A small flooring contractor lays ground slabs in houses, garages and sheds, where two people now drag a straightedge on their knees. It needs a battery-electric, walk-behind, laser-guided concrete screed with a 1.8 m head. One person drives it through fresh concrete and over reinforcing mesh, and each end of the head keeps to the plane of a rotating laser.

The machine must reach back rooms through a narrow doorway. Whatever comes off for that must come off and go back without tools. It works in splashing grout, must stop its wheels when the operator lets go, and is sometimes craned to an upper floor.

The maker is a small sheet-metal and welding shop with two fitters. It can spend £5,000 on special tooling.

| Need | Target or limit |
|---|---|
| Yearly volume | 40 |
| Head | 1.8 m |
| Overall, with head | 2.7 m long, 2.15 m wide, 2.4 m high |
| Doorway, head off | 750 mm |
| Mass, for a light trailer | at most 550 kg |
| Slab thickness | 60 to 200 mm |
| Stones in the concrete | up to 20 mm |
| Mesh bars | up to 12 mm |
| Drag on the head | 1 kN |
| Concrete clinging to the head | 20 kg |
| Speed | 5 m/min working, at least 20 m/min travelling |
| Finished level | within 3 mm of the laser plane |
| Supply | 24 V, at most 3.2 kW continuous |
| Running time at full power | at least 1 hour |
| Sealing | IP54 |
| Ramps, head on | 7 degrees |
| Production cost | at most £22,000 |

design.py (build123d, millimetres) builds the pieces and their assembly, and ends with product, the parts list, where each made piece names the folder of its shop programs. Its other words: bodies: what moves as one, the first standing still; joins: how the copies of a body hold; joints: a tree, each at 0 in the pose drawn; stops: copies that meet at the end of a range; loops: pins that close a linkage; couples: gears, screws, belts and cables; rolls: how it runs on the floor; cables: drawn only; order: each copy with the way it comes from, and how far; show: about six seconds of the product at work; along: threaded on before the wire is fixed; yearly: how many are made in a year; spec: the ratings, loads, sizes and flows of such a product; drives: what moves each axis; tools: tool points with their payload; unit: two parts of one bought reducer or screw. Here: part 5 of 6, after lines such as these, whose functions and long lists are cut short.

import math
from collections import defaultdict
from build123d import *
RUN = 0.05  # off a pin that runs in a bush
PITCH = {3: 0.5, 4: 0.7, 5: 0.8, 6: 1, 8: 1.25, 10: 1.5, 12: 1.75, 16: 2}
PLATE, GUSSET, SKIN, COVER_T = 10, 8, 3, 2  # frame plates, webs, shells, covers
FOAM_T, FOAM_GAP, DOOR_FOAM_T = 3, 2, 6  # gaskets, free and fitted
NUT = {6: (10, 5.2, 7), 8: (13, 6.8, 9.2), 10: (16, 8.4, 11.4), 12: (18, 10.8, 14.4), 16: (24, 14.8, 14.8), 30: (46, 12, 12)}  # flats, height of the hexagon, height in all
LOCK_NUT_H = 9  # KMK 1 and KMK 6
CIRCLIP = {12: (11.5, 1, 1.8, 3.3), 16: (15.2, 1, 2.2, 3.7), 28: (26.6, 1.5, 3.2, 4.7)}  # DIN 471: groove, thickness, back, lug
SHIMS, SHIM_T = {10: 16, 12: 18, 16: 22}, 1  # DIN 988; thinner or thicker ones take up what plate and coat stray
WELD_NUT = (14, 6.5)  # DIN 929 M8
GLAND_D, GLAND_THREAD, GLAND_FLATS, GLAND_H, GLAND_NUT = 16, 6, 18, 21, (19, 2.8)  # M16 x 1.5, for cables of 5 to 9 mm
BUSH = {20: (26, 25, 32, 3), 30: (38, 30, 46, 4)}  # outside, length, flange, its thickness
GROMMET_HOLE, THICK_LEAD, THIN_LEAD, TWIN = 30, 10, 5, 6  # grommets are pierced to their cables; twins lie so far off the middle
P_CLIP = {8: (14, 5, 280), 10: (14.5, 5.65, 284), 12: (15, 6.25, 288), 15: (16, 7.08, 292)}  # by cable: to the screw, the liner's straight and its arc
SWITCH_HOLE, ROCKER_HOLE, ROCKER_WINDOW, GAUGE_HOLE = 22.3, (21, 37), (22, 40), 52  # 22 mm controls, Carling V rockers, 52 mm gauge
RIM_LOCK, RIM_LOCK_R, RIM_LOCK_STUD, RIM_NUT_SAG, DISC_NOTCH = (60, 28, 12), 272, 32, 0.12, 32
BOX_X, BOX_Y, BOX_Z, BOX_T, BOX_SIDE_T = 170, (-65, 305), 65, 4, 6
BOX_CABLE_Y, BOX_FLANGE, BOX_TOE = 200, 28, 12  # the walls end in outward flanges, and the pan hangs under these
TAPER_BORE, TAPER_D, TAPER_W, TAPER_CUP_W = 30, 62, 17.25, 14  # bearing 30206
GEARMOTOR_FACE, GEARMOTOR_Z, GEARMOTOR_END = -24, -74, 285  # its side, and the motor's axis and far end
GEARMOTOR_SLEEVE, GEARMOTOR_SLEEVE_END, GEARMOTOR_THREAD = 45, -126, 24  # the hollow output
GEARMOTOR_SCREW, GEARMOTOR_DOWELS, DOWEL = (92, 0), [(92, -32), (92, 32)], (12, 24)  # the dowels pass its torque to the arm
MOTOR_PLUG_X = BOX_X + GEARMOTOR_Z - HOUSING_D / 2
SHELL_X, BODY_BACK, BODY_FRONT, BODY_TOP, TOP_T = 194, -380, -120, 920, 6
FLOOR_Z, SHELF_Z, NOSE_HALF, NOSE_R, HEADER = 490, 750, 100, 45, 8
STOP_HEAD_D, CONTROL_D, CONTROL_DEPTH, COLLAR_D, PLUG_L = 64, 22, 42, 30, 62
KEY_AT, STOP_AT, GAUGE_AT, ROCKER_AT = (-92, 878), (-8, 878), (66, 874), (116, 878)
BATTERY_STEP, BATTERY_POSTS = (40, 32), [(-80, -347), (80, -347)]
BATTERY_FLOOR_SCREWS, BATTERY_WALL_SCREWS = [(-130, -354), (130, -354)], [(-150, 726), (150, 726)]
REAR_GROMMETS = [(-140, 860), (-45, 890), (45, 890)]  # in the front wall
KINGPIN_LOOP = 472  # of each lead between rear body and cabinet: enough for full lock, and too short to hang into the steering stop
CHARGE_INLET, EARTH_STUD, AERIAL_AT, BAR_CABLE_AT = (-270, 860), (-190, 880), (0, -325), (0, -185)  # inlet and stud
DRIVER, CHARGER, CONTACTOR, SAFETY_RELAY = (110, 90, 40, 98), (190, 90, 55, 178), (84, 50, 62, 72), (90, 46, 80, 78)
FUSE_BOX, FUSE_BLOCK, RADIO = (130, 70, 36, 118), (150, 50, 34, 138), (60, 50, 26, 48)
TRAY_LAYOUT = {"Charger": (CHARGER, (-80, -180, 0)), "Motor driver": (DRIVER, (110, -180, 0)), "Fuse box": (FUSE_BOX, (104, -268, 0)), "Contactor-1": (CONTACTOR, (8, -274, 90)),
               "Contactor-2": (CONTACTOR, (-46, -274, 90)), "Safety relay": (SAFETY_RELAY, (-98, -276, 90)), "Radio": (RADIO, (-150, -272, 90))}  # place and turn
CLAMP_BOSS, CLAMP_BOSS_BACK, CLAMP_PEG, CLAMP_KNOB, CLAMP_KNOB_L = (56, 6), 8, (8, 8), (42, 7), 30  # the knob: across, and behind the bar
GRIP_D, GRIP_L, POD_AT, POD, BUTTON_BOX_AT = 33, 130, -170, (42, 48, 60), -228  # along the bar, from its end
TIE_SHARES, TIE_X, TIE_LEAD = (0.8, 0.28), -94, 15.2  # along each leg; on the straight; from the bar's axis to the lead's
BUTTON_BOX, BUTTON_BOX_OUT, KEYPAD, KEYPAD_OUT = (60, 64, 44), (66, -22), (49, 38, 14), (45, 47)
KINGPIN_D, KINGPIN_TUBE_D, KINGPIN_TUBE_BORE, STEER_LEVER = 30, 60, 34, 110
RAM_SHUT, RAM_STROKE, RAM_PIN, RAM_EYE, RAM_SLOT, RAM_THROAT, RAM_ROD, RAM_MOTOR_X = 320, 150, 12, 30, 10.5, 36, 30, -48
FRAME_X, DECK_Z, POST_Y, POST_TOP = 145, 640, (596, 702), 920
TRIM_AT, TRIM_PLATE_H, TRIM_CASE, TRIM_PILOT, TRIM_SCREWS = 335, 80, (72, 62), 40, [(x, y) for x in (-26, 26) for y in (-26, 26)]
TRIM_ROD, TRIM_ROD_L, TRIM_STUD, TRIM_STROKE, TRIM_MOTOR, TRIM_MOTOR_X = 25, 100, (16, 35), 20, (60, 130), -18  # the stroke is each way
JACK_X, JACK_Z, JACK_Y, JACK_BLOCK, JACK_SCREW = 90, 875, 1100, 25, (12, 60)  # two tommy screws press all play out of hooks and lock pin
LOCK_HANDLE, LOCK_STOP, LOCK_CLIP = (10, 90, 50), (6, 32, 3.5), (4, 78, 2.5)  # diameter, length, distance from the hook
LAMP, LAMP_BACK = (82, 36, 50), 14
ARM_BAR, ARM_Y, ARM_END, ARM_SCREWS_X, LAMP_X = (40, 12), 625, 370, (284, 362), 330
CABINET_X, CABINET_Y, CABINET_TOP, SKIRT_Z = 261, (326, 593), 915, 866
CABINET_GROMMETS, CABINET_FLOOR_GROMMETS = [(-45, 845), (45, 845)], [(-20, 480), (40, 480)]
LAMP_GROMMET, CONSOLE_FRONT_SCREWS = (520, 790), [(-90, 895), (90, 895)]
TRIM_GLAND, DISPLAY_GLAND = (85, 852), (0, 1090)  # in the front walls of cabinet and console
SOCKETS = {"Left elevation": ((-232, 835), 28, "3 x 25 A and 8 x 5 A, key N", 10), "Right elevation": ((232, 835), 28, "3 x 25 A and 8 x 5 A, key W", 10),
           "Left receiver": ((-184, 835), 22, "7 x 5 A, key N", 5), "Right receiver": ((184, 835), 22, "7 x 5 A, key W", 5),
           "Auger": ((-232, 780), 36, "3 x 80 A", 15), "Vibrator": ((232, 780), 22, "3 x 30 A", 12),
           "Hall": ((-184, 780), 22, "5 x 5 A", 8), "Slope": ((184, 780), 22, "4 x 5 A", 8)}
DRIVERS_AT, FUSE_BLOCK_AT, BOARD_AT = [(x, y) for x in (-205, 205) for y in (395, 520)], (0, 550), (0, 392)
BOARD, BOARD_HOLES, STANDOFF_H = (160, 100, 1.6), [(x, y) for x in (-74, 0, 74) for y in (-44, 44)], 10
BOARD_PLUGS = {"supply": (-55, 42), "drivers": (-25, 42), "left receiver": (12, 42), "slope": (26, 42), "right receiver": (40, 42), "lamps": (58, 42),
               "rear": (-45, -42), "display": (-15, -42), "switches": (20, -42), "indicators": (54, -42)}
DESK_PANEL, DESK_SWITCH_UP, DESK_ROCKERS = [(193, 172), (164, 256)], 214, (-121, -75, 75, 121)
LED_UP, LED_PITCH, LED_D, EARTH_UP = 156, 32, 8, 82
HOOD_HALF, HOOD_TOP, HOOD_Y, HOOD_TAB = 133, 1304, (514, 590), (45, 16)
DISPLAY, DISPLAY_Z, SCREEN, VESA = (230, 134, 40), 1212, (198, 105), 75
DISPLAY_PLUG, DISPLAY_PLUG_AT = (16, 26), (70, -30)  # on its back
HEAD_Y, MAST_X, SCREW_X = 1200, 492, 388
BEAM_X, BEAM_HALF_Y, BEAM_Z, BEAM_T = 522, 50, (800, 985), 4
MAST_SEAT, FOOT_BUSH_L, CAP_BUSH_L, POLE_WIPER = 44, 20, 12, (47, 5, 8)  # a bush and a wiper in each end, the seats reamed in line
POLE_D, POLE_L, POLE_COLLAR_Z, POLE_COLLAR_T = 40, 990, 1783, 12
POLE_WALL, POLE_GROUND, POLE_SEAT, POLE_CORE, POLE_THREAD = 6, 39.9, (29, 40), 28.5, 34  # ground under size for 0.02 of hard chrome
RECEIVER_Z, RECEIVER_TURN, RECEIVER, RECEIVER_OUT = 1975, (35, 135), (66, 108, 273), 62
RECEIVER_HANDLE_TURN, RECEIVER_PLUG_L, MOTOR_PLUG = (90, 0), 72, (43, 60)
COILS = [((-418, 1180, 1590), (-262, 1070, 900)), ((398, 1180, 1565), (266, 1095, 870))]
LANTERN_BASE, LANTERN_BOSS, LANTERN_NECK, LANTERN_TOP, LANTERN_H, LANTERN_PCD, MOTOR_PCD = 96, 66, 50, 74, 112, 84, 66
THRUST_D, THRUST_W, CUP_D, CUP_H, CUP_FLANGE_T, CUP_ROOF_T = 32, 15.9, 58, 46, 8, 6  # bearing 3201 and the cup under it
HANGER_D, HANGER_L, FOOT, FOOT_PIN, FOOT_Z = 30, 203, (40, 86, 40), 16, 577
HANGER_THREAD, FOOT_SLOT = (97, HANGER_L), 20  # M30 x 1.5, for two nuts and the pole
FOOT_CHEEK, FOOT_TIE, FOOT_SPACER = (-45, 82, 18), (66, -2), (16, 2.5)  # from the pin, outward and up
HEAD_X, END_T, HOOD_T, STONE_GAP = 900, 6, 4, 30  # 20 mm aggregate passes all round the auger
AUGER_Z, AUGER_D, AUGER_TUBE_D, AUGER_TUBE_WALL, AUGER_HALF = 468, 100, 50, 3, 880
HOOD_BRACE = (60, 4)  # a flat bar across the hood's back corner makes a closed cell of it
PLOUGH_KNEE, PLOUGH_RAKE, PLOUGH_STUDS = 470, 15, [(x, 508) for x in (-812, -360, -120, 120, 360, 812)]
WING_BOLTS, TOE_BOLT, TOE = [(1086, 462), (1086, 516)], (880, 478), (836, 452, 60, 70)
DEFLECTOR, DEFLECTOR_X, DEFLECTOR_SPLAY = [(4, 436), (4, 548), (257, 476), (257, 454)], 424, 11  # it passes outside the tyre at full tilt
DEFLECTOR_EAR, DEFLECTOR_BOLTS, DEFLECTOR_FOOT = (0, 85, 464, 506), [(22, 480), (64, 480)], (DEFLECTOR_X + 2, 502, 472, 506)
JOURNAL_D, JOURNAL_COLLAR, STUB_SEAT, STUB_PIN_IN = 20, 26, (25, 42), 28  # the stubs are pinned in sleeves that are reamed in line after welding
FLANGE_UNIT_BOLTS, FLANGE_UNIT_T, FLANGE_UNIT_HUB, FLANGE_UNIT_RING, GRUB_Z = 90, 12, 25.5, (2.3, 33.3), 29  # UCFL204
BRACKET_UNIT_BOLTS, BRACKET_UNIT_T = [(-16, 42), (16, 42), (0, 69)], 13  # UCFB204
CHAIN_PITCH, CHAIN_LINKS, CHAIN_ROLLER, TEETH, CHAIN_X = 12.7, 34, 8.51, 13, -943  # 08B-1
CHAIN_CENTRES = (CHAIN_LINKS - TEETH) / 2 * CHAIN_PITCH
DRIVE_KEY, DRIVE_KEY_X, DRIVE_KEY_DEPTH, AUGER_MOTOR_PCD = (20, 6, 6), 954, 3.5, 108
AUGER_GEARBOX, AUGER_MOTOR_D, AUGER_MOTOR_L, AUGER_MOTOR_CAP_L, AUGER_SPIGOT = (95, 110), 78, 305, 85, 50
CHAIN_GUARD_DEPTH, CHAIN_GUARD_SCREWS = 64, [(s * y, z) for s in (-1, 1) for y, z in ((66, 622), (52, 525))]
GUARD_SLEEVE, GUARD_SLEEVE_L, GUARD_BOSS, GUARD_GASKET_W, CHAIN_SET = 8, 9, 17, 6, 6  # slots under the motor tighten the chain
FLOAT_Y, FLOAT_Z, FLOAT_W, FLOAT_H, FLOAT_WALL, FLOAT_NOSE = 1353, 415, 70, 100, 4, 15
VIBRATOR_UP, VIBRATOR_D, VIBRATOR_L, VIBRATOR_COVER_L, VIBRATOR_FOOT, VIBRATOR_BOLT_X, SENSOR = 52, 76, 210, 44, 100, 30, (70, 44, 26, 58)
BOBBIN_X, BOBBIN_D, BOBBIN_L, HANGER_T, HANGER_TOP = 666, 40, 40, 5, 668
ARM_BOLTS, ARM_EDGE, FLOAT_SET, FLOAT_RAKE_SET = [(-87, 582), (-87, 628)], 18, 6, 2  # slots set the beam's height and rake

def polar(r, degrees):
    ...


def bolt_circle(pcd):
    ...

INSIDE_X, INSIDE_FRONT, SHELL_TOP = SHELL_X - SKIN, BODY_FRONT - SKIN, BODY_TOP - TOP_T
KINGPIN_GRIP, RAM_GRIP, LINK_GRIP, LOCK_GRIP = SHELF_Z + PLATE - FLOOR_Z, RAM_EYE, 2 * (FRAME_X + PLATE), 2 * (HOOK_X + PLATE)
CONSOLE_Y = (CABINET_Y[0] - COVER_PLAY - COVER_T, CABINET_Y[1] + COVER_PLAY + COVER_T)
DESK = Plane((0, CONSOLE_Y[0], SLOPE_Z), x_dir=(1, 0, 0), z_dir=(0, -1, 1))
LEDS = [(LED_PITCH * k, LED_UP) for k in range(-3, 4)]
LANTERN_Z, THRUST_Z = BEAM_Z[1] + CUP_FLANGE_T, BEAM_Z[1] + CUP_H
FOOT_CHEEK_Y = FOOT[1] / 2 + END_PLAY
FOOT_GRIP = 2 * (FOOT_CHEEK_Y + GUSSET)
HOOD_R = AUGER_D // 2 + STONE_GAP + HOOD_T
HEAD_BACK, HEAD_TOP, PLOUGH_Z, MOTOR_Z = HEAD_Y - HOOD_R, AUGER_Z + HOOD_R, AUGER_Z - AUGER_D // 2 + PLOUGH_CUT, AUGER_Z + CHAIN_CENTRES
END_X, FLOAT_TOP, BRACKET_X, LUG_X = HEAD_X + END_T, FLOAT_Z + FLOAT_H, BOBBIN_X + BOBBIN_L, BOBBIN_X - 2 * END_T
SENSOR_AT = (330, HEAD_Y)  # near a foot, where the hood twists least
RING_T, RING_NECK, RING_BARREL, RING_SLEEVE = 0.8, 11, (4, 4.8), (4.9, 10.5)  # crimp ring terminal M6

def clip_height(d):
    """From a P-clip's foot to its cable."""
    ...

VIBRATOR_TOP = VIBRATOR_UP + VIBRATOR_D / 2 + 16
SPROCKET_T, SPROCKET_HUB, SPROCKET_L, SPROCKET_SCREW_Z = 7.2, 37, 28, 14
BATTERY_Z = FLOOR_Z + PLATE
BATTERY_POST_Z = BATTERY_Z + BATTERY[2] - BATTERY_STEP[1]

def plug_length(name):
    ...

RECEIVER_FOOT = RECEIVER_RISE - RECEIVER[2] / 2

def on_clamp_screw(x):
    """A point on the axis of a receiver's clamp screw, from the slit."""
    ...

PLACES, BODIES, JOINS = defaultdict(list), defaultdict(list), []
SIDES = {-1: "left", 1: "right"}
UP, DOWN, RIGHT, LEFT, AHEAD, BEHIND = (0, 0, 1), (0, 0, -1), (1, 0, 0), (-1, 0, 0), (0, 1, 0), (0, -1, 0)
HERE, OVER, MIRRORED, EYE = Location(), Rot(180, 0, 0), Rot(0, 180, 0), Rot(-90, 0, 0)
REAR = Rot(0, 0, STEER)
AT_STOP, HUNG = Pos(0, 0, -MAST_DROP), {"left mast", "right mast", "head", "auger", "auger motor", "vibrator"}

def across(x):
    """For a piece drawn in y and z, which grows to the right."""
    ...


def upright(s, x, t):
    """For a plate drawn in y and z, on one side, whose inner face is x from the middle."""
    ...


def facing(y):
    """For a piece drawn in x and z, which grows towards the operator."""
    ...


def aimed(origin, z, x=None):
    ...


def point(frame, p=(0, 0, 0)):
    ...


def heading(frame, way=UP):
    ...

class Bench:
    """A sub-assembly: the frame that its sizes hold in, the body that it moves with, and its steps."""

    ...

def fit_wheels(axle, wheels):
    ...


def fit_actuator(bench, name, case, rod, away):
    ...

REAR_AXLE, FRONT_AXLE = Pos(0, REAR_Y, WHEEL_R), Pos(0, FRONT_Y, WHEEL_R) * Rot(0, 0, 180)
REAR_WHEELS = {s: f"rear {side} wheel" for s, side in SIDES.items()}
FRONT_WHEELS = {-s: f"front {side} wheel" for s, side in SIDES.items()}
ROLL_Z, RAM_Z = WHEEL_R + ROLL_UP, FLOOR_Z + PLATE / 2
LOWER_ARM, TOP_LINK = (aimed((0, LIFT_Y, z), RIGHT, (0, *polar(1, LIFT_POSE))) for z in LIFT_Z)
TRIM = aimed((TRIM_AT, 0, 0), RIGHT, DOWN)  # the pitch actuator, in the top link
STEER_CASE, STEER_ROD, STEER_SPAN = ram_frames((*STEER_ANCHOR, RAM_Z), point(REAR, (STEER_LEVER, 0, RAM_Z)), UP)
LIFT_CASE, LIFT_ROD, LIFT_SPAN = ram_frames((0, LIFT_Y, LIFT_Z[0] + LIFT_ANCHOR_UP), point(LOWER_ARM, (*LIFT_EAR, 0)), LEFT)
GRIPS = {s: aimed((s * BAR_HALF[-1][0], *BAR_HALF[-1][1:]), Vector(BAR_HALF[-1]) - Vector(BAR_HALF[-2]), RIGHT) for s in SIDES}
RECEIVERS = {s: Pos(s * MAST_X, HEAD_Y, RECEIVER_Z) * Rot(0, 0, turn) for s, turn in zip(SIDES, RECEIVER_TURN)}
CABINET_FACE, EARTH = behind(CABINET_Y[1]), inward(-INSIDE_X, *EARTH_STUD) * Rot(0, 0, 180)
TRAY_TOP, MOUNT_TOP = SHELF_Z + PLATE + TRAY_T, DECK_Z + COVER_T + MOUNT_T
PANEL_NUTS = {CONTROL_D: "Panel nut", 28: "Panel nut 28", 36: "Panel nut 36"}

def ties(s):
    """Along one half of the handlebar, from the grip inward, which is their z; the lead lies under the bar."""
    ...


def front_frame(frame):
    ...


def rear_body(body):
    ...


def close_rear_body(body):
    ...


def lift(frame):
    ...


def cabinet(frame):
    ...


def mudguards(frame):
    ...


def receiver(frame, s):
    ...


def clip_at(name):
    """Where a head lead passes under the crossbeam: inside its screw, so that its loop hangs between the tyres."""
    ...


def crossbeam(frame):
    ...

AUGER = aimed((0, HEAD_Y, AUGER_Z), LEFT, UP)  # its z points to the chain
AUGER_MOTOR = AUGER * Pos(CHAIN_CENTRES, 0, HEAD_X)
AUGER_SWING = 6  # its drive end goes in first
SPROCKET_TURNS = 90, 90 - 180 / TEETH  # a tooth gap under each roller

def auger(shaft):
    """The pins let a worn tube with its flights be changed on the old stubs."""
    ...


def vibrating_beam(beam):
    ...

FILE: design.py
def head(bench):
    hood = bench.put("Auger hood")
    left_plate = bench.put("Left end plate", across(-END_X), LEFT, weld=hood)
    drive_seat, idle_seat = (aimed((x, HEAD_Y, AUGER_Z), (x, 0, 0), AHEAD) for x in (-END_X, HEAD_X))
    corner = (HOOD_R - HOOD_T) * math.sqrt(2) - HOOD_BRACE[0] / 2  # from the auger's axis to the brace's back
    brace = bench.put("Hood brace", Pos(0, HEAD_Y, AUGER_Z) * Rot(45, 0, 0) * Pos(0, 0, corner), (0, 1, -1), 150, weld=[hood, left_plate])
    bench.put("Right end plate", idle_seat, weld=[hood, brace])
    bench.row("Plough stud", facing(HEAD_BACK), PLOUGH_STUDS, travel=40, weld=hood)
    for s in SIDES:
        for y in (HEAD_Y - FOOT_CHEEK_Y, HEAD_Y + FOOT_CHEEK_Y + GUSSET):
            bench.put("Pivot cheek" if s < 0 else "Slotted cheek", facing(y) * Pos(s * MAST_X, FOOT_Z), UP, weld=hood)
        bench.put("Arm lug", upright(s, LUG_X, END_T), UP, weld=hood)
    blade = bench.aside()
    plough = blade.put("Plough")
    splay = facing(HEAD_BACK - HOOD_T) * Pos(DEFLECTOR_X, 0) * Rot(0, DEFLECTOR_SPLAY - 90, 0)
    blade.put("Deflector foot", facing(HEAD_BACK - HOOD_T), weld=plough)
    blade.put("Deflector ear", splay, BEHIND, weld=plough)
    blade.put("Deflector", splay * Pos(0, 0, END_T))
    blade.row("Bolt M8x20", splay * Pos(0, 0, END_T + HOOD_T), DEFLECTOR_BOLTS)
    blade.row("Lock nut M8", splay * MIRRORED, [(-x, z) for x, z in DEFLECTOR_BOLTS], travel=30)
    bench.fit("plough", blade, BEHIND)
    bench.nuts(8, facing(HEAD_BACK - HOOD_T), PLOUGH_STUDS)
    bench.put("Wing", across(-HEAD_X), BEHIND)
    bench.put("Wing toe", across(-END_X), LEFT)
    bench.row("Bolt M8x20", across(HOOD_T - HEAD_X), [*WING_BOLTS, TOE_BOLT])
    bench.row("Lock nut M8", across(-END_X) * MIRRORED, [(-y, z) for y, z in (*WING_BOLTS, TOE_BOLT)], travel=30)
    bench.boxed("Slope sensor", SENSOR, Pos(*SENSOR_AT, HEAD_TOP))

    shaft = bench.aside(AUGER, "auger")
    auger(shaft)
    (along, drop), eye = polar(75, -AUGER_SWING), point(AT_STOP, (-HEAD_X - END_T / 2, HEAD_Y, AUGER_Z))
    bench.fit("auger", shaft, [(along, 0, drop), (0, 0, -120)], turn={"at": eye, "axis": list(AHEAD), "angle": AUGER_SWING})
    for unit, seat in (("Flange unit", drive_seat), ("Bracket unit", idle_seat)):
        housing, _ = bench.unit({unit: None, f"{unit} insert": "auger"}, seat)
        bench.put("Set screw M6x4", seat * aimed((0, JOURNAL_D / 2 + 3.99, GRUB_Z), AHEAD), travel=10, body="auger")
    ears = [(k * FLANGE_UNIT_BOLTS / 2, 0) for k in SIDES]
    bench.row("Bolt M10x30", drive_seat * Pos(0, 0, FLANGE_UNIT_T), ears)
    bench.row("Lock nut M10", drive_seat * Pos(0, 0, -END_T) * OVER, ears, [(13, 0, 0), (0, 0, -100)])
    bench.row("Bolt M8x20", idle_seat * Pos(0, 0, BRACKET_UNIT_T), BRACKET_UNIT_BOLTS)
    bench.put("Bearing cap", idle_seat, snap=housing)
    bench.step([bench.copy("Auger gearmotor", AUGER_MOTOR), bench.copy("Auger motor cap", AUGER_MOTOR),
                bench.copy("Auger motor shaft", AUGER_MOTOR * Rot(0, 0, SPROCKET_TURNS[1]), "auger motor")], [(30, 0, 0), (40, 0, 0), (0, 0, 200)])
    bench.row("Cap screw M8x20", AUGER_MOTOR * Pos(0, 0, END_T), bolt_circle(AUGER_MOTOR_PCD))
    for body, x, turn in zip(("auger", "auger motor"), (0, CHAIN_CENTRES), SPROCKET_TURNS):
        axis = bench.within(AUGER * Pos(x, 0, 0) * Rot(0, 0, turn), body)
        axis.put("Drive key", aimed((JOURNAL_D / 2 - DRIVE_KEY_DEPTH, 0, DRIVE_KEY_X), RIGHT, UP), travel=30)
        axis.put("Sprocket", Pos(0, 0, -CHAIN_X))
        axis.put("Set screw M6x10", aimed((0, JOURNAL_D / 2 + 9.99, SPROCKET_SCREW_Z - CHAIN_X), AHEAD), travel=40)
    bench.steps.append({"put": [bench.copy("Chain", AUGER * Pos(0, 0, -CHAIN_X))], "in_place": "wound"})  # laid on and closed with a connecting link
    guard = aimed((-END_X, HEAD_Y, 0), LEFT, BEHIND)
    bench.put("Guard gasket", guard, glue=left_plate)
    bench.put("Chain guard", guard * Pos(0, 0, FOAM_GAP))
    bench.row("Sleeve", guard, CHAIN_GUARD_SCREWS)
    bench.row("Cap screw M6x16", guard * Pos(0, 0, GUARD_SLEEVE_L + 1), CHAIN_GUARD_SCREWS)

    beam = bench.aside(Pos(0, FLOAT_Y, 0))
    vibrating_beam(beam)
    bench.fit("vibrating beam", beam, AHEAD)
    for s in SIDES:
        for y, z in ARM_BOLTS:
            bench.bolted(10, 30, aimed((s * LUG_X, FLOAT_Y + y, z), (-s, 0, 0), AHEAD), [(0, 0)], 2 * END_T)
        tie = Pos(s * (MAST_X + FOOT_TIE[0]), HEAD_Y, FOOT_Z + FOOT_TIE[1]) * facing(0)
        bench.put("Cheek spacer", tie, UP, 100)
        bench.put("Shim 10", tie * Pos(0, 0, -FOOT_CHEEK_Y), UP, 100)
        bench.put("Bolt M10x120", tie * Pos(0, 0, FOOT_GRIP / 2), travel=130)
        bench.put("Lock nut M10", tie * OVER * Pos(0, 0, FOOT_GRIP / 2), travel=30)


def machine():
    frame = Bench("front frame")
    front_frame(frame)
    fit_actuator(frame, "steering", STEER_CASE, STEER_ROD, (0, -120, -200))
    rear = frame.aside(REAR, "rear body")
    rear_body(rear)
    frame.fit("rear unit", rear, heading(REAR, BEHIND))
    rear = frame.within(REAR, "rear body")
    rear.kept_pin("Kingpin", KINGPIN_D, aimed((0, 0, FLOOR_Z + KINGPIN_GRIP / 2), UP, BEHIND), KINGPIN_GRIP)
    rear.pin("Actuator pin", RAM_PIN, Pos(STEER_LEVER, 0, RAM_Z), RAM_GRIP)
    lift(frame)
    cabinet(frame)
    close_rear_body(rear)
    tyres = {**fit_wheels(frame.within(FRONT_AXLE), FRONT_WHEELS), **fit_wheels(rear.within(REAR_AXLE), REAR_WHEELS)}
    mudguards(frame)
    crossbeam(frame)
    screed = frame.aside(body="head")
    head(screed)
    frame.fit("head", screed, [(0, 0, -170), (0, 400, 0)])
    for s in SIDES:
        foot = frame.within(Pos(s * MAST_X, HEAD_Y, FOOT_Z), f"{SIDES[s]} mast")
        foot.pin("Foot pin", FOOT_PIN, EYE, FOOT_GRIP, 150, SHIM_T)
        foot.put("Set screw M8x12", aimed((-s * ((FOOT_PIN - RUN) / 2 + 12), 0, 0), (-s, 0, 0)), travel=40)
        receiver(frame, s)
    for name, ((x, z), *_) in SOCKETS.items():
        frame.put(f"{name} plug", CABINET_FACE * Pos(-x, z), travel=60)
    return frame.steps, tyres


ORDER, TYRES = machine()


def placed(name, shape):
    return [place * shape for place in PLACES[name]]


# ---------------------------------------------------------------- what each piece is
GREY, BLACK, ZINC = "#cfccc4 paint", "#141517 paint", "zinc steel"
MADE = {
    ("mild steel S235", GREY): ["Axle box", "Grout shield", "Belly pan", "Rear shell", "Door header", "Riser", "Door", "Door bar", "Sill", "Sill bar", "Auger tube", "Auger sleeve"],
    ("mild steel S235", BLACK): ["Cable holder", "Switch panel", "Cabinet floor", "Cabinet shell", "Console", "Left console cheek", "Right console cheek", "Console ledge", "Hatch",
                                 "Display hood", "Display rim", "Display back", "Crossbeam", "Crossbeam top", "Crossbeam front", "Crossbeam end", "Stop pad",
                                 "Beam bracket", "Bracket foot", "Beam gusset", "Deflector foot"],
    ("structural steel S355", GREY): ["Axle side", "Roll tube", "Roll saddle", "Roll fork", "Rear floor", "Rear shelf", "Rear top", "Left mudguard", "Right mudguard", "Mast", "Mast foot", "Auger hood", "Hood brace",
                                      "Left end plate", "Right end plate", "Plough", "Wing", "Wing toe", "Deflector", "Deflector ear", "Drive stub", "Idle stub", "Arm lug", "Bobbin arm"],
    ("structural steel S355", BLACK): ["Hub flange", "Kingpin tube", "Neck plate", "Neck web", "Steering peg", "Lifting lug", "Bulkhead", "Frame side", "Cross plate", "Mudguard arm",
                                       "Actuator tab", "Link tube", "Link cheek", "Link spine", "Long top cheek", "Short top cheek", "Link bridge", "Carrier cheek", "Coupling bar",
                                       "Lock tube", "Hook guide", "Jack block", "Hook", "Hanger foot", "Pivot cheek", "Slotted cheek", "Actuator plate", "Mast cap"],
    ("structural steel S355", ZINC): ["Handlebar", "Torque arm"],
    ("structural steel S355", "chrome"): ["Pole"],
    ("structural steel S355", "steel"): ["Cone spacer"],  # it lies in the hub's grease
    ("alloy steel 42CrMo4", BLACK): ["Hub shaft", "Hanger"],  # bought quenched and tempered
    ("alloy steel 42CrMo4", ZINC): ["Lock pin"],
    ("hardened shaft steel", "bright steel"): ["Kingpin", "Roll pin", "Link pin", "Actuator pin", "Yoke pin", "Foot pin"],
    ("mild steel S235", ZINC): ["Pin keeper", "Shield cover", "Cheek spacer"],
    ("stainless steel 304", "bright steel"): ["Pole plug", "Rating plate"],
    ("aluminium 6063-T6", GREY): ["Rim"],
    ("aluminium 6061-T6", GREY): ["Wheel disc"],
    ("aluminium 6061-T6", BLACK): ["Motor lantern", "Yoke", "Receiver post"],
    ("aluminium 6061-T6", "aluminium"): ["Hub housing", "Power tray", "Mounting plate", "Push tube", "Thrust cup", "Mast stop", "Beam cap", "Bar block", "Bar cap", "Clamp boss"],
    ("aluminium 6063-T6", "aluminium"): ["Vibrating beam"],
    ("aluminium 5052-H32", "#3fbf4a paint"): ["Desk panel"],
    ("PA12", "#1c1d21 plastic"): ["Chain guard"],
    ("foam", "black foam"): ["Console gasket", "Hatch gasket", "Door gasket", "Guard gasket", "Pan gasket"],  # closed-cell EPDM, self-adhesive
    ("FR4", "green plastic"): ["Controller board"],
}
SCREWS = {"Cap screw": "ISO4762", "Button screw": "ISO7380", "Bolt": "ISO4017", "Set screw": "ISO4026", "Lock nut": "ISO7040", "Nut": "ISO4032",
          "Washer": "ISO7089"}  # screws without a lock nut are set with threadlocker
GROMMETS = {"Cabinet grommet": (COVER_T, "two 10 mm cables"), "Body grommet": (SKIN, "two 10 mm cables"), "Axle grommet": (BOX_T, "two 10 mm cables"),
            "Top grommet": (TOP_T, "two 5 mm cables"), "Single grommet": (COVER_T, "one 5 mm cable"), "Blind grommet": (SKIN, "closed"), "Release grommet": (BOX_T, "closed")}


def bought(name, material, finish, grams, *threads, **words):
    return {"bought": name, "material": material, "finish": finish, "grams": grams, **({"threads": list(threads)} if threads else {}), **words}


def thread(d, start, end, pitch=None, male=False):
    return {"male": male, "d": d, "pitch": pitch or PITCH[d], "from": list(start), "to": list(end)}


def tapped(d, points, z0, z1):
    return [thread(d, (x, y, z0), (x, y, z1)) for x, y in points]


def on_axis(d, z0, z1, pitch=None, male=False):
    return thread(d, (0, 0, z0), (0, 0, z1), pitch, male)


WHEEL_DRIVE = "shaft-mounted right-angle brushless gear motor 24 V 400 W, 300:1, IP67, with encoder, and brake with hand release"
PITCH_DRIVE = "flanged self-locking screw actuator 24 V 200 W, 5000 N, 10 mm/s, stroke 40, IP67, with CAN driver, position sensor and end switches"
RUBBER_BUSH, GLAND = "bonded rubber bush 12 x 32 x 16/20, with steel sleeves", "brass cable gland M16 x 1.5, cable 5 to 9 mm, IP68"
ACTUATOR = "electric linear actuator 24 V, 6000 N, 25 mm/s, stroke 150, with potentiometer, end switches and hand crank"
ELEVATION_DRIVE = "brushless planetary gear motor 24 V 150 W, 4:1, with brake and absolute encoder"
AUGER_DRIVE = "brushless planetary gear motor 24 V 750 W, 10:1, with Hall sensors"
VIBRATOR = "external vibration motor 24 V 200 W, 3000 rpm, 2 kN"
TAPER_BEARING, THRUST_BEARING = "taper roller bearing 30206, 30 x 62 x 17.25", "double-row angular contact bearing 3201-2RS, 12 x 32 x 15.9"
BALL_SCREW, FLANGE_UNIT = "ball screw and nut 16 x 5, thread 265 long, with end stop", "oval flanged bearing unit UCFL204, shaft 20, triple-lip seals"
BRACKET_UNIT, JAW_COUPLING = "flange bracket bearing unit UCFB204, shaft 20, triple-lip seals", "backlash-free jaw coupling 25 x 34, clamp hubs, bores 8 and 10, 9 N m"
LASER_RECEIVER, TOUCHSCREEN, WORK_LAMP = "360 degree machine-control laser receiver, CAN, with mast clamp", "9 inch CAN touchscreen 24 V, IP67, VESA 75", "LED work lamp 24 V 9 W"
STOP_BUTTON, BAR_KEYPAD = "emergency stop button 22 mm, 64 mm head, 2 NC, IP65", "handlebar button box with CAN keypad, with clamp"
LEFT_POD, RIGHT_POD = "left handlebar switch unit, drive lever and thumb rocker, with clamp", "right handlebar switch unit, drive lever and two-contact presence lever, with clamp"
CLIP, RING_TERMINAL = "P-clip {} mm, band 15 wide, rubber-lined steel, M6", "crimp ring terminal M6, blue, 1.5-2.5 mm2"
CONTROL_THREAD = on_axis(CONTROL_D, 0, -16, 1.5, True)
BOUGHT = {
    "Tyre": bought("knobbly tyre 80/100-21 with foam insert", "rubber", "#1b1b1c rubber", 6200),
    "Rim lock": bought("rim lock for a 1.60 rim, M8 stud", "aluminium A380", "aluminium", 65, on_axis(8, 10, RIM_LOCK_STUD, male=True)),
    "Wheel washer": bought("large or penny washer ISO7093 M12, 37 x 3, zinc steel", "mild steel S235", ZINC, 22),
    "Wheel gearmotor": bought(WHEEL_DRIVE, "aluminium A380", "dark grey paint", 10500, *tapped(8, [GEARMOTOR_SCREW], GEARMOTOR_FACE, GEARMOTOR_FACE - GEARMOTOR_THREAD)),
    "Wheel gearmotor output": bought(WHEEL_DRIVE, "alloy steel 42CrMo4", "ground steel", 700),
    "Torque bush": bought(RUBBER_BUSH, "rubber NR", "black rubber", 28),
    "Torque bush core": bought(RUBBER_BUSH, "mild steel S235", ZINC, 22),
    "Nilos ring": bought("Nilos sealing ring 30206 AV", "mild steel S235", ZINC, 5),
    "Weld nut": bought("hexagon weld nut DIN 929 M8", "mild steel S235", "steel", 6, on_axis(8, 0, WELD_NUT[1])),
    "Bearing cup": bought(TAPER_BEARING, "bearing steel 100Cr6", "ground steel", 76),
    "Bearing cone": bought(TAPER_BEARING, "bearing steel 100Cr6", "ground steel", 154),
    "Hub seal": bought("rotary shaft seal 40 x 62 x 7, type AS, nbr", "rubber NBR", "black rubber", 28),
    "Bearing nut": bought("slotted lock nut KMK 6 with locking screw, M30 x 1.5, 45 x 9", "steel C45", "steel", 55, on_axis(TAPER_BORE, 0, LOCK_NUT_H, 1.5)),
    "Spindle nut": bought("slotted lock nut KMK 1 with locking screw, M12 x 1, 22 x 9", "steel C45", "steel", 18, on_axis(12, 0, LOCK_NUT_H, 1)),
    "Hub key": bought("parallel key DIN 6885 A 8 x 7 x 80", "steel C45", "steel", 34),
    "Drive key": bought("parallel key DIN 6885 A 6 x 6 x 20", "steel C45", "steel", 5),
    **{f"Bush {d}": bought(f"flanged sintered bush {d} x {size[0]} x {size[1]}", "sintered bronze", "bronze", grams) for (d, size), grams in zip(BUSH.items(), (42, 100))},
    **{f"Circlip {d}": bought(f"shaft circlip DIN 471 {d} x {size[1]}", "spring steel", "blackened steel", grams, flexible=True) for (d, size), grams in zip(CIRCLIP.items(), (0.5, 0.7, 2.9))},
    **{f"Shim {d}": bought(f"shim ring {d} x {outside} x {SHIM_T}, steel, DIN 988", "steel DC01", "bright steel", round(d / 11, 1)) for d, outside in SHIMS.items()},
    **{f"{end} bush": bought(f"wrapped composite bush {POLE_D} x {MAST_SEAT} x {length}", "mild steel strip with sintered bronze and PTFE lining", "tin-plated steel", 2 * length)
       for end, length in (("Foot", FOOT_BUSH_L), ("Cap", CAP_BUSH_L))},
    "Pole wiper": bought("metal-cased rod wiper 40 x 47 x 5/8, nbr", "rubber NBR", "black rubber", 9),
    "Pitch actuator": bought(PITCH_DRIVE, "aluminium A380", "#2a2b2e paint", 2400, *tapped(8, TRIM_SCREWS, 0, -18)),
    "Pitch actuator rod": bought(PITCH_DRIVE, "stainless steel 304", "bright steel", 400, on_axis(TRIM_STUD[0], 4, TRIM_STUD[1], male=True)),
    "Actuator": bought(ACTUATOR, "aluminium A380", "#2a2b2e paint", 3300),
    "Actuator rod": bought(ACTUATOR, "stainless steel 304", "bright steel", 900),
    "Elevation motor": bought(ELEVATION_DRIVE, "aluminium 6061-T6", "#1b1c22 paint", 2500),
    "Elevation motor shaft": bought(ELEVATION_DRIVE, "alloy steel 42CrMo4", "ground steel", 18),
    "Screw hub": bought(JAW_COUPLING, "aluminium 7075-T6", "aluminium", 16),
    "Motor hub": bought(JAW_COUPLING, "aluminium 7075-T6", "aluminium", 17),
    "Coupling spider": bought(JAW_COUPLING, "TPU", "red plastic", 3),
    "Ball screw": bought(BALL_SCREW, "bearing steel 100Cr6", "bright steel", 460, on_axis(12, THRUST_W - 1, THRUST_W + 10, 1, True)),
    "Ball nut": bought(BALL_SCREW, "bearing steel 100Cr6", "grey steel", 220),
    "Thrust bearing outer ring": bought(THRUST_BEARING, "bearing steel 100Cr6", "ground steel", 32),
    "Thrust bearing inner ring": bought(THRUST_BEARING, "bearing steel 100Cr6", "ground steel", 26),
    "Wiper": bought("snap-in rod wiper 50 x 58, for a 4 mm panel", "rubber NBR", "black rubber", 12),
    "Auger gearmotor": bought(AUGER_DRIVE, "aluminium A380", "#a9aca4 paint", 5800, *tapped(8, bolt_circle(AUGER_MOTOR_PCD), 0, -16)),
    "Auger motor cap": bought(AUGER_DRIVE, "PA6", "#1c1d21 plastic", 500),
    "Auger motor shaft": bought(AUGER_DRIVE, "alloy steel 42CrMo4", "ground steel", 260),
    "Auger flight": bought("screw flighting 100 x 50 x 4, pitch 100, right hand, wear steel 450 HB, 1750 long, cut to 1734", "wear steel 450 HB", "dark grey steel", 3270),  # as sold by the metre
    "Spring pin": bought("slotted spring pin ISO 8752 8 x 50, heavy duty, 42.76 kN", "spring steel", "oiled spring steel", 11.2),
    "Sprocket": bought("sprocket 08B-1, 13 teeth, bore 20, keyway 6", "steel C45", "steel", 220, thread(6, (0, SPROCKET_HUB / 2, SPROCKET_SCREW_Z), (0, JOURNAL_D / 2, SPROCKET_SCREW_Z))),
    "Chain": bought("roller chain 08B-1, simplex, 34 pitches", "steel C45", "grey steel", 300),
    "Flange unit": bought(FLANGE_UNIT, "cast iron", BLACK, 390),
    "Bracket unit": bought(BRACKET_UNIT, "cast iron", BLACK, 560),
    **{name: bought(unit, "bearing steel 100Cr6", "bright steel", 72, thread(6, (0, 14.1, GRUB_Z), (0, JOURNAL_D / 2, GRUB_Z)))
       for name, unit in (("Flange unit insert", FLANGE_UNIT), ("Bracket unit insert", BRACKET_UNIT))},
    "Bearing cap": bought("closed end cap for a 204 bearing unit", "PP", "black plastic", 20),
    "Bobbin": bought("rubber buffer mount 40 x 40 M8, two tapped holes", "rubber NR", "black rubber", 95, on_axis(8, 0, 12), on_axis(8, BOBBIN_L - 12, BOBBIN_L)),
    "Vibrator": bought(VIBRATOR, "aluminium A380", "#d98a1c paint", 3000),
    "Vibrator cover": bought(VIBRATOR, "aluminium A380", "#d98a1c paint", 120),
    "Vibrator rotor": bought(VIBRATOR, "steel C45", "steel", 1250),
    "Battery": bought("LiFePO4 traction battery 25.6 V 200 Ah, with protection, thermistor, CAN and sealed terminal covers", "mild steel S235", "#2b2d31 paint", 42000,
                      *tapped(8, BATTERY_FLOOR_SCREWS, BATTERY_Z, BATTERY_Z + 16), *[thread(8, (x, INSIDE_FRONT, z), (x, INSIDE_FRONT - 16, z)) for x, z in BATTERY_WALL_SCREWS]),
    "Charger": bought("sealed on-board charger 230 V to 29.2 V 20 A, with mains fuse and earthed case", "aluminium A380", "aluminium", 1500),
    "Motor driver": bought("sealed dual motor driver 24 V 2 x 60 A, CAN, with two-channel safe-off inputs", "aluminium 6061-T6", "#23262b paint", 550),
    "Contactor": bought("sealed main contactor 24 V 200 A, with mirror contact and precharge resistor", "PA6-GF30", "black plastic", 430),
    "Safety relay": bought("sealed safety relay 24 V, two two-channel inputs with cross-fault detection, monitored reset and feedback loop, PL d", "PA6-GF30", "yellow plastic", 320),
    "Fuse box": bought("sealed fuse box with five separate ways, 200 A, 60 A and 30 A, and blade fuses of 10 A and 3 A", "PA6-GF30", "black plastic", 240),
    "Radio": bought("sealed CAN radio module 2.4 GHz, 24 V", "ABS", "black plastic", 70),
    "Fuse block": bought("covered distribution block with minus bar and six MIDI fuses, 24 V 200 A", "PA6-GF30", "black plastic", 260),
    "Slope sensor": bought("dual-axis slope sensor 24 V, CAN", "aluminium A380", BLACK, 140),
    "Spacer": bought("spacer sleeve 6 x 3.2 x 10", "aluminium 6061-T6", "aluminium", 0.6),
    "Pan spacer": bought("spacer sleeve 10 x 6.4 x 4", "stainless steel 304", "bright steel", 1.5),
    **{f"{name} gland": bought(GLAND, "brass", "nickel-plated", 26, on_axis(GLAND_D, 0, -GLAND_THREAD, 1.5, True)) for name in ("Power", "Signal")},
    "Gland nut": bought("brass lock nut M16 x 1.5 for a cable gland", "brass", "nickel-plated", 2, on_axis(GLAND_D, 0, GLAND_NUT[1], 1.5)),
    "Sleeve": bought("flanged steel compression sleeve 8 x 6.2 x 9", "mild steel S235", ZINC, 2.2),
    "Stop switch": bought(STOP_BUTTON, "PA6", "black plastic", 42, CONTROL_THREAD),
    "Stop head": bought(STOP_BUTTON, "PA6", "#e0231c plastic", 24),
    "Key switch": bought("panel key switch 22 mm, 2 positions, 1 NO, IP65", "zinc", "#2a2a2c paint", 70, CONTROL_THREAD),
    **{f"{name} socket": bought(f"sealed panel socket {shell} mm, {contacts}", "PA6-GF30", "black plastic", round(shell**2 / 16), on_axis(shell, 0, -16, 1.5, True), on_axis(shell - 2, 4, 16, 1, True))
       for name, (_, shell, contacts, _) in SOCKETS.items()},
    **{f"{name} plug": bought(f"sealed cable plug {shell} mm, {contacts}", "PA6-GF30", "black plastic", round(shell**2 / 15), on_axis(shell - 2, 4, 16, 1)) for name, (_, shell, contacts, _) in SOCKETS.items()},
    "Charge inlet": bought("sealed charging inlet 22 mm, 230 V 10 A, with cap", "PA6-GF30", "black plastic", 34, CONTROL_THREAD),
    **{name: bought(f"slotted round panel nut M{d}x1.5, {d + 6} wide", "brass C360", "brass", round(d / 3), on_axis(d, 0, 3.5, 1.5)) for d, name in PANEL_NUTS.items()},
    "Battery gauge": bought("battery gauge 52 mm, 24 V, IP65", "ABS", "#6d5560 plastic", 80, on_axis(GAUGE_HOLE - 0.2, 0, -20, 1.5, True)),
    "Gauge nut": bought("ring nut for a 52 mm gauge", "PA6", "black plastic", 9, on_axis(GAUGE_HOLE - 0.2, 0, 8, 1.5)),
    "Rocker": bought("sealed rocker switch for a 21 x 37 cut-out, 24 V 15 A", "PA6", "#26272a plastic", 28),
    "Lens rocker": bought("sealed three-position rocker switch with two lenses, for a 21 x 37 cut-out, 24 V 15 A", "PA6", "#26272a plastic", 30),
    "Red rocker": bought("sealed lit rocker switch for a 21 x 37 cut-out, 24 V 15 A", "PA6", "#e0231c plastic", 28),
    "Indicator": bought("sealed panel indicator lamp 8 mm, 24 V LED, IP67 with O-ring", "brass C360", "chrome", 5, on_axis(LED_D, 0, -14, 0.75, True)),
    "Indicator nut": bought("slotted round panel nut M8x0.75, 11 wide", "brass C360", "brass", 0.7, on_axis(LED_D, 0, 2, 0.75)),
    "Aerial": bought("stub aerial 2.4 GHz, M6", "TPE", "black plastic", 12, on_axis(6, 0, -TOP_T, male=True)),
    "Display": bought(TOUCHSCREEN, "ABS", "black plastic", 1100, *tapped(4, bolt_circle(VESA * math.sqrt(2)), 0, 10)),
    "Screen": bought(TOUCHSCREEN, "glass", "#10161f plastic", 80),
    "Lamp": bought(WORK_LAMP, "aluminium A380", BLACK, 260),
    "Lamp lens": bought(WORK_LAMP, "PC", "#dfe3e6 plastic", 6),
    "Grip": bought("handlebar grip 25 x 130", "rubber", "#2b2b2b rubber", 60),
    "Cable tie": bought("cable tie 3.6 x 150", "PA6", "black plastic", 0.6, flexible=True),
    "Left switch pod": bought(LEFT_POD, "aluminium A380", "#8d9094 paint", 190),
    "Right switch pod": bought(RIGHT_POD, "aluminium A380", "#8d9094 paint", 190),
    "Left drive lever": bought(LEFT_POD, "PA6-GF30", "black plastic", 45),
    "Right drive lever": bought(RIGHT_POD, "PA6-GF30", "black plastic", 45),
    "Presence lever": bought(RIGHT_POD, "PA6-GF30", "#e5484d plastic", 60),
    "Thumb rocker": bought(LEFT_POD, "PA6-GF30", "#1f6f62 plastic", 15),
    "Button box": bought(BAR_KEYPAD, "ABS", "#bdbcb4 plastic", 160),
    "Keypad": bought(BAR_KEYPAD, "ABS", "#e2a51c plastic", 30),
    "Receiver": bought(LASER_RECEIVER, "aluminium A380", "#d9a10f paint", 2100, thread(8, on_clamp_screw(-4), on_clamp_screw(-24))),
    "Receiver window": bought(LASER_RECEIVER, "PC", "#8e1626 plastic", 70),
    "Receiver screw": bought(LASER_RECEIVER, "stainless steel 304", "blackened steel", 90, thread(8, (4, 0, 0), (-30, 0, 0), male=True)),
    "Receiver plug": bought(LASER_RECEIVER, "PA6", "black plastic", 40),
    **{name: bought(f"push-in rubber grommet for a 30 mm hole, {t} mm panel, {pierced}", "rubber", "black rubber", 8) for name, (t, pierced) in GROMMETS.items()},
    **{f"Clip band {d}": bought(CLIP.format(d), "mild steel S235", ZINC, 9) for d in P_CLIP},
    **{f"Clip liner {d}": bought(CLIP.format(d), "rubber", "black rubber", 1.5) for d in P_CLIP},
    "Sealing washer": bought("self-adhesive sealing washer 16 x 6.6 x 2, EPDM", "rubber EPDM", "black rubber", 0.4),
    "Tube plug": bought("push-in rubber blanking plug for a 26 mm hole", "rubber", "black rubber", 6),
    "Bar plug": bought("push-in rubber blanking plug for a 21 mm hole", "rubber", "black rubber", 4),
    **{f"Dowel {d}x{length}": {"bought": f"ISO2338 {d}x{length}", "finish": "bright steel"} for d, length, *_ in (DOWEL, LOCK_HANDLE, LOCK_STOP)},
    "R-clip": bought("R-clip 4 mm, for 16 to 20 mm pin, DIN11024, zinc-plated", "spring steel", ZINC, 18, flexible=True),
    "Tommy screw": bought("tommy screw DIN 6304 M12 x 60, fixed bar", "free-cutting steel 11SMnPb30", "blackened steel", 150, on_axis(JACK_SCREW[0], 10 - JACK_SCREW[1], 0, male=True)),
    "Clamp knob": bought("knurled thumb screw, high type, DIN 464 M6 x 30", "free-cutting steel 11SMnPb30", ZINC, 31, on_axis(6, -CLAMP_KNOB_L, 0, male=True)),
    "Hatch knob": bought("knurled thumb screw, low type, DIN 653 M6 x 12", "free-cutting steel 11SMnPb30", "blackened steel", 20, on_axis(6, -12, 0, male=True)),
    "Clinch nut": {"bought": "CLINCH M6", "finish": "steel"},
    "Hanger nut": bought("thin hexagon nut DIN 936 M30x1.5, 46 across flats, 12 high", "steel C45", ZINC, 110, on_axis(HANGER_D, 0, NUT[30][1], 1.5)),

    "Earth stud": bought("weld stud M6 x 16, ISO 13918 PT, steel 4.8, copper plated", "mild steel S235", "copper plated steel", 3, on_axis(6, 2, 16, male=True)),
    "Plough stud": bought("weld stud M8 x 20, ISO 13918 PT, steel 4.8, copper plated", "mild steel S235", "copper plated steel", 7, on_axis(8, 2, 20, male=True)),
    "Ring terminal": bought(RING_TERMINAL, "copper", "tin", 1.1),
    "Ring terminal sleeve": bought(RING_TERMINAL, "PVC", "blue plastic", 0.1),
}
PIECES = {
    **{name: {"folder": name.lower().replace(" ", "_"), "material": material, "finish": finish} for (material, finish), names in MADE.items() for name in names},
    **{name: {"bought": f"{SCREWS[kind]} {size}", "finish": ZINC} for name in PLACES for kind, _, size in [name.rpartition(" ")] if kind in SCREWS and size[0] == "M"},
    **BOUGHT,
}
PIECES["Hanger"]["threads"] = [on_axis(HANGER_D, *HANGER_THREAD, 1.5, True)]
PIECES["Pole"]["threads"] = [on_axis(HANGER_D, 0, POLE_THREAD, 1.5)]


def via(body, frame=HERE):
    """Stations of a cable on a body: a point, and the way through it where that matters."""
    return lambda x, y, z, way=None: (body, point(frame, (x, y, z)), way and heading(frame, way))


def lead(d, *stations, finish="black rubber"):
    points, through = [Vector(p) for _, p, _ in stations], []
    for k, (body, p, way) in enumerate(stations):
        way = Vector(way) if way else (points[k + 1] - points[k]).normalized() + (points[k] - points[k - 1]).normalized()
        through.append([body, p, [round(v, 3) for v in way.normalized()]])
    return {"d": d, "finish": finish, "through": through}


def arch(d, on, start, end, rise, **words):
    """From one top terminal to another."""
    middle = (Vector(start) + Vector(end)) / 2
    return lead(d, on(*start, UP), on(middle.X, middle.Y, max(start[2], end[2]) + rise, (end[0] - start[0], end[1] - start[1], 0)), on(*end, DOWN), **words)


def top_of(size, at, base, dx=0, dy=0):
    return at[0] + dx, at[1] + dy, base + size[2]


def on_tray(piece, dx=0, dy=0):
    return top_of(*TRAY_LAYOUT[piece], TRAY_TOP, dx, dy)


def on_driver(k, dx=0, dy=0):
    return top_of(DRIVER, DRIVERS_AT[k], MOUNT_TOP, dx, dy)


def on_fuses(dx, dy=0):
    return top_of(FUSE_BLOCK, FUSE_BLOCK_AT, MOUNT_TOP, dx, dy)


def on_board(plug, dx=0):
    return BOARD_AT[0] + BOARD_PLUGS[plug][0] + dx, BOARD_AT[1] + BOARD_PLUGS[plug][1], MOUNT_TOP + STANDOFF_H + BOARD[2]


def rear_cables():
    rear, front, axle, earth = via("rear body", REAR), via("front frame"), via("rear axle", REAR * REAR_AXLE), via("rear body", REAR * EARTH)
    (minus, plus), post_z, red = BATTERY_POSTS, BATTERY_POST_Z + 14, "red rubber"

    def over_kingpin(k, dx):
        (x, z), (cx, cz) = REAR_GROMMETS[k + 1], CABINET_GROMMETS[k]
        start, end = Vector(point(REAR, (x + dx, BODY_FRONT, z))), Vector(cx + dx, CABINET_Y[0], cz)
        span = (end - start).length
        sag = 2 / math.pi * math.sqrt(span * (KINGPIN_LOOP - span))
        return [rear(x + dx, BODY_FRONT - 12, z, AHEAD), rear(x + dx, BODY_FRONT + 5, z, AHEAD), front(*((start + end) / 2 - Vector(0, 0, sag))),
                front(cx + dx, CABINET_Y[0] - 5, cz, AHEAD), front(cx + dx, CABINET_Y[0] + 20, cz, AHEAD)]

    cables = [
        # plus passes the main fuse and both contactors
        lead(THICK_LEAD, rear(*plus, post_z, UP), rear(*plus, 797, UP), rear(plus[0] + 22, -318, 840), rear(*on_tray("Fuse box", 24, -4), DOWN), finish=red),
        arch(THICK_LEAD, rear, on_tray("Fuse box", -34, 20), on_tray("Contactor-1", 0, 16), 34, finish=red),
        arch(THICK_LEAD, rear, on_tray("Contactor-1", 6, -14), on_tray("Contactor-2", -4, -14), 34, finish=red),
        lead(THICK_LEAD, rear(*on_tray("Contactor-2", -4, 14), UP), rear(-40, -160, 886), *over_kingpin(0, TWIN), front(-38, 440, 786), front(*on_fuses(-10), DOWN), finish=red),
        lead(THICK_LEAD, rear(*minus, post_z, UP), rear(*minus, 815, UP), rear(-68, -305, 878), rear(-58, -197, 880), *over_kingpin(0, -TWIN), front(-62, 458, 774), front(*on_fuses(-30), DOWN)),
        # the rear driver: plus through its fuse, and minus
        arch(8, rear, on_tray("Contactor-2", 12, 2), on_tray("Fuse box", -22, 6), 50, finish=red),
        arch(8, rear, on_tray("Fuse box", 6, 20), on_tray("Motor driver", 36, -38), 34, finish=red),
        lead(8, rear(minus[0] + 9, minus[1], post_z - 4, UP), rear(minus[0] + 30, minus[1], 745, UP), rear(-46, -343, 815), rear(10, -300, 880), rear(62, -245, 872), rear(*on_tray("Motor driver", -34, -38), DOWN)),
        # the charger: plus through its fuse, minus, mains and earth
        arch(6, rear, on_tray("Charger", 60, -38), on_tray("Fuse box", -44, 29), 34, finish=red),
        arch(6, rear, on_tray("Charger", 78, 20), on_tray("Motor driver", -38, 10), 30),
        lead(7, rear(CONTROL_DEPTH - SHELL_X, *CHARGE_INLET, RIGHT), rear(-130, -245, 856), rear(*on_tray("Charger", -50, -38), DOWN)),
        lead(3.4, rear(CONTROL_DEPTH - SHELL_X, CHARGE_INLET[0], CHARGE_INLET[1] + 7, RIGHT), rear(-142, -262, 884), rear(-176, -244, 886), earth(RING_NECK + RING_SLEEVE[1], 0, 1 + RING_BARREL[0] / 2, LEFT), finish="green rubber"),
        # control: the board's keyed supply, and its bus with the enables, the coils' return and the relay's reports
        lead(THICK_LEAD, rear(*on_tray("Fuse box", -14, 26), UP), rear(38, -207, 870), *over_kingpin(1, -TWIN), front(-20, 410, 790), front(*on_board("supply", -2), DOWN)),
        lead(THICK_LEAD, rear(*on_tray("Motor driver", -30, -8), UP), rear(52, -174, 864), *over_kingpin(1, TWIN), front(34, 430, 756), front(*on_board("rear"), DOWN)),
        # the safety relay: its supply, each contactor's coil and mirror contact, and its lead to the rear driver's terminals
        arch(THIN_LEAD, rear, on_tray("Fuse box", -36, -22), on_tray("Safety relay", -12, -26), 48, finish=red),
        arch(THIN_LEAD, rear, on_tray("Safety relay", -2, -10), on_tray("Contactor-1", -14, 0), 42),
        arch(THIN_LEAD, rear, on_tray("Safety relay", 6, -26), on_tray("Contactor-2", -10, -26), 20),
        arch(8, rear, on_tray("Safety relay", 12, 26), on_tray("Motor driver", -18, -38), 44),
        lead(THIN_LEAD, rear(*on_tray("Radio", 18, 14), UP), rear(-131, -252, 852), rear(-90, -200, 898), rear(40, -150, 876), rear(*on_tray("Motor driver", -24, 38), DOWN)),
        lead(THIN_LEAD, rear(0, minus[1], BATTERY_POST_Z, UP), rear(0, minus[1], 800, UP), rear(36, -300, 862), rear(*on_tray("Motor driver", -8, -38), DOWN)),
        lead(4, rear(*AERIAL_AT, SHELL_TOP, DOWN), rear(-30, -305, 898), rear(-125, -298, 880), rear(*on_tray("Radio", 12, -14), DOWN)),
    ]
    door = BODY_BACK - COVER_T + CONTROL_DEPTH
    for (x, z), y, end in ((KEY_AT, door, on_tray("Fuse box", -20, -24)), (STOP_AT, door, on_tray("Safety relay", 10, 8)),
                           (GAUGE_AT, door, on_tray("Motor driver", 5, -38)), (ROCKER_AT, door - 10, on_tray("Safety relay", -10, 8))):
        # a loop under the top lets the door come off
        cables.append(lead(THIN_LEAD, rear(x, y, z, AHEAD), rear(x + 5, -200, 897, AHEAD), rear(x + 25, -160, 884), rear(x + 36, -200, 872, BEHIND), rear(*end, DOWN)))
    for s in SIDES:
        (x, z), dx = REAR_GROMMETS[0], TWIN * s
        cables.append(lead(THICK_LEAD, rear(*on_tray("Motor driver", 15 + 10 * s, 38), UP), rear(70, -160 - dx, 886 + dx), rear(-60, -185 - 2 * dx, 892), rear(x + 10 + dx, -175 - dx, 872), rear(x + dx, BODY_FRONT - 12, z, AHEAD),
                           rear(x + dx, BODY_FRONT + 8, z, AHEAD), rear(x + dx, -70, 800, DOWN), rear(x - 10 + dx, -70, 600), rear(-130 + dx, -60, 480),
                           axle(-45 + dx, BOX_CABLE_Y + 2 * dx, BOX_Z + 42), axle(dx, BOX_CABLE_Y, BOX_Z + 4, DOWN), axle(dx, BOX_CABLE_Y, BOX_Z - 15, DOWN), axle(s * MOTOR_PLUG_X, BOX_CABLE_Y, 0, (s, 0, 0))))
        pod, (bx, by) = via("rear body", REAR * GRIPS[s]), BAR_CABLE_AT
        cables.append(lead(THIN_LEAD, pod(0, -19, POD_AT - POD[2] / 2, DOWN), pod(0, -24, -245), *[via("rear body", REAR * tie)(0, -TIE_LEAD, 0, UP) for tie in ties(s)],
                           rear(s * 58, -222, 966), rear(bx + dx, by, BODY_TOP + 5, DOWN), rear(bx + dx, by, BODY_TOP - 12, DOWN), rear(-50 * s, by - 25, 878),
                           rear(*(on_tray("Safety relay", -8, 26) if s > 0 else on_tray("Motor driver", -8, -20)), DOWN), finish="grey rubber"))
    box = via("rear body", REAR * GRIPS[-1])
    cables.append(lead(4, box(BUTTON_BOX_OUT[0], BUTTON_BOX_OUT[1] - BUTTON_BOX[1] / 2, BUTTON_BOX_AT, BEHIND), box(35, -72, BUTTON_BOX_AT + 8), box(15, -POD[1] / 2, POD_AT - 20, AHEAD)))
    return cables


def cabinet_cables():
    front, axle, desk = via("front frame"), via("front frame", FRONT_AXLE), via("front frame", DESK.location)
    steering, lift_ram = via("steering actuator", STEER_CASE), via("lift actuator", LIFT_CASE)
    (wheel_x, floor_y), (ram_x, _) = CABINET_FLOOR_GROMMETS

    def down(x):
        return front(x, floor_y, MOUNT_TOP + 15, DOWN), front(x, floor_y, DECK_Z - 15, DOWN)

    def looped(k, d, start, end):
        """With a turn of slack, so that the console can be lifted off and stood beside the cabinet."""
        x, z = 130 + 3 * k, 905 - 4 * k
        return lead(d, *start, front(0, 540, z, LEFT), front(-x, 465, z - 10, BEHIND), front(0, 385, z - 20, RIGHT), front(x, 465, z - 30, AHEAD), front(20, 530, z - 40, LEFT),
                    front(end[0] - 40, 440, 770), front(*end, DOWN))

    cables = [arch(12, front, on_fuses(dx, dy), on_driver(k, -38 * math.copysign(1, dx), 20), 55) for k, (dx, dy) in enumerate(((-45, -15), (-52, 10), (45, -15), (52, 10)))]
    cables += [arch(5, front, on_fuses(15, -15), on_board("supply", 4), 45), arch(5, front, on_board("drivers"), on_driver(0, 38, -20), 40), arch(5, front, on_driver(0, -38, 30), on_driver(1, -38, -30), 30),
               arch(5, front, on_driver(1, 38, -30), on_driver(3, -38, -30), 95), arch(5, front, on_driver(3, 38, -30), on_driver(2, 38, 30), 30)]
    for s in SIDES:
        dx = TWIN * s
        cables.append(lead(THICK_LEAD, front(*on_driver(0, 38, 12 - 2 * dx), UP), front(-95, 450 - 2 * dx, 752), *down(wheel_x + dx),
                           axle(-dx, BOX_CABLE_Y, BOX_Z + 15, DOWN), axle(-dx, BOX_CABLE_Y, BOX_Z - 15, DOWN), axle(-s * MOTOR_PLUG_X, BOX_CABLE_Y, 0, (-s, 0, 0))))
        y, z = LAMP_GROMMET
        cables.append(lead(THIN_LEAD, front(*on_board("lamps", 3 * s), UP), front(s * 150, y - 30, z - 12), front(s * (CABINET_X - 15), y, z, (s, 0, 0)), front(s * (CABINET_X + 5), y, z, (s, 0, 0)),
                           front(s * 284, y + 30, z - 4), front(s * 278, 575, z - 10), front(s * (LAMP_X - LAMP[0] / 2), 595, z - 12, (s, 0, 0))))
    cables += [
        lead(THICK_LEAD, front(*on_driver(2, -38, 0), UP), front(100, 440, 745), *down(ram_x - TWIN), front(45, 490, 540), front(55, 440, 485), steering(RAM_MOTOR_X, 0, RAM_THROAT, UP)),
        lead(THICK_LEAD, front(*on_driver(2, -38, 35), UP), front(105, 455, 738), *down(ram_x + TWIN), front(50, 545, 570), front(58, 615, 588), front(80, 650, 670), front(88, 690, 745), lift_ram(RAM_MOTOR_X + 10, -30, RAM_THROAT + 30, AHEAD)),
    ]
    # the pitch actuator's lead arches over the top link, with slack for the head right down
    (x, z), wall, link = TRIM_GLAND, CABINET_Y[1], via("top link", TOP_LINK)
    cables.append(lead(8, front(*on_fuses(30, 5), UP), front(60, 530, 790), front(x, wall - 20, z, AHEAD), front(x, wall + GLAND_H + 4, z, AHEAD), link(80, 100, x), link(140, 205, 70),
                       via("top link", TOP_LINK * TRIM)(TRIM_MOTOR_X, TRIM_MOTOR[1] - 15, -TRIM_CASE[1] / 2 - TRIM_MOTOR[0] / 2, UP)))
    cables.append(lead(4, front(x, wall - GLAND_THREAD, z, BEHIND), front(x, wall - 20, z, BEHIND), front(x + 45, wall - 60, z - 60), front(*on_driver(3, -38, 0), DOWN)))  # the lead's CAN pair parts from it behind the gland
    # the display's lead hangs in a drip loop before its gland
    (x, z), (plug_x, plug_z), wall = DISPLAY_GLAND, DISPLAY_PLUG_AT, CONSOLE_Y[1]
    display = [front(plug_x, HOOD_Y[1] + DISPLAY_PLUG[1], DISPLAY_Z + plug_z, AHEAD), front(plug_x, wall + 50, DISPLAY_Z + plug_z - 40, DOWN), front(plug_x - 10, wall + 55, z - 15),
               front(x + 22, wall + 58, z - 28, LEFT), front(x, wall + GLAND_H + 4, z, BEHIND), front(x, wall - 15, z, BEHIND), front(x + 45, wall - 50, z - 90, DOWN)]
    on_console = [(THIN_LEAD, display, on_board("display")), (5, [desk(0, DESK_SWITCH_UP, COVER_T - CONTROL_DEPTH, DOWN)], on_board("switches")),
                  *[(4, [desk(x, DESK_SWITCH_UP, COVER_T - 32, DOWN)], on_board("switches", x / 12)) for x in DESK_ROCKERS],
                  *[(2.5, [desk(x, up, -18, DOWN)], on_board("indicators", x / 10)) for x, up in LEDS]]
    cables += [looped(k, *run) for k, run in enumerate(on_console)]
    ends = {"Left elevation": on_driver(1, -15, -38), "Auger": on_driver(1, 15, -38), "Hall": on_driver(1, 38, 0), "Right elevation": on_driver(3, 15, -38), "Vibrator": on_driver(3, -15, -38),
            "Left receiver": on_board("left receiver"), "Right receiver": on_board("right receiver"), "Slope": on_board("slope")}
    return cables + [lead(d, front(x, CABINET_Y[1] - CONTROL_DEPTH, z, BEHIND), front(*ends[name], DOWN)) for name, ((x, z), _, _, d) in SOCKETS.items()]


def coil(top, bottom, upper, lower, turns=34, r=9):
    """Stations of a coiled lead, whose upper half goes with one body and whose lower half with another."""
    axis = Vector(bottom) - Vector(top)
    frame, pitch = aimed(top, axis), axis.length / turns
    return [via(upper if k < 3 * turns / 2 else lower, frame)(*polar(r, 120 * k), pitch * k / 3, (*polar(r, 120 * k + 90), pitch / math.tau)) for k in range(3 * turns + 1)]


def head_cables():
    front, beam, head_at = via("front frame"), via("carrier"), via("head", AT_STOP)

    def plug(name):
        (x, z), y = SOCKETS[name][0], CABINET_Y[1] + plug_length(name)
        return front(x, y, z, AHEAD), front(x, y + 40, z, AHEAD)

    def clipped(name, *stations):
        """From a plug to its clip under the crossbeam, in a loop that lets the lift go right down, and on from there."""
        (x, z), _, _, d = SOCKETS[name]
        clip, level = clip_at(name), BEAM_Z[0] - clip_height(d)
        inside = math.copysign(min(abs(clip), 250), x)  # clear of the tyre
        return lead(d, *plug(name), front(x, 800, z - 100), front((x + inside) / 2, 905, z - 225, AHEAD), beam(inside, 1025, z - 130), beam(clip, HEAD_Y - 75, level - 32),
                    beam(clip, HEAD_Y - 12, level, AHEAD), beam(clip, HEAD_Y + 12, level, AHEAD), *stations)

    cables = []
    for (s, side), (top, bottom) in zip(SIDES.items(), COILS):
        cables.append(clipped(f"{side.title()} elevation", beam(s * 276, 1280, 800), beam(s * 310, 1305, 890), beam(s * (SCREW_X - 10), 1295, 1090),
                              beam(s * SCREW_X, HEAD_Y + MOTOR_PLUG[0], LANTERN_Z + LANTERN_H + MOTOR_PLUG[1], BEHIND)))
        mast = f"{side} mast"
        sensor = via(mast, AT_STOP * RECEIVERS[s])
        cables.append(lead(THIN_LEAD, sensor(RECEIVER_OUT, 0, RECEIVER_FOOT - RECEIVER_PLUG_L, DOWN), *coil(top, bottom, mast, "carrier"), beam(s * 205, 980, 780), front(s * 190, 840, 750),
                           *[(body, p, BEHIND) for body, p, _ in reversed(plug(f"{side.title()} receiver"))], finish="grey rubber"))
    # a second loop lets the head go down from the crossbeam
    cap_x = AUGER_MOTOR_L - HEAD_X - 30
    for name, dx in (("Auger", 0), ("Hall", 18)):
        x = clip_at(name)
        cables.append(clipped(name, beam(x, 1280, 778), beam(x - 25, 1350, 715), head_at(x - 80, 1375, 630), head_at(-440, 1365 - dx, 580), head_at(-570, 1345 - 2 * dx, 588),
                              head_at(cap_x + dx, HEAD_Y + AUGER_MOTOR_D / 2, MOTOR_Z, BEHIND)))
    return cables + [
        clipped("Vibrator", beam(clip_at("Vibrator"), 1280, 780), beam(280, 1360, 745), head_at(290, 1420, 673), head_at(230, 1405, 612), head_at(125, FLOAT_Y + 5, 617),
                head_at(22, FLOAT_Y, FLOAT_TOP + VIBRATOR_TOP - 8, LEFT)),
        clipped("Slope", beam(clip_at("Slope"), 1280, 778), beam(225, 1345, 715), head_at(220, 1325, 648), head_at(250, 1250, 612), head_at(302, 1205, 636),
                head_at(*top_of(SENSOR, SENSOR_AT, HEAD_TOP), DOWN)),
    ]


CABLES = rear_cables() + cabinet_cables() + head_cables()


def hinge(name, on, moves, frame, span=None, **words):
    return {"name": name, "type": "hinge", "on": on, "moves": moves, "at": point(frame), "axis": list(heading(frame)), **({"range": span} if span else {}), **words}
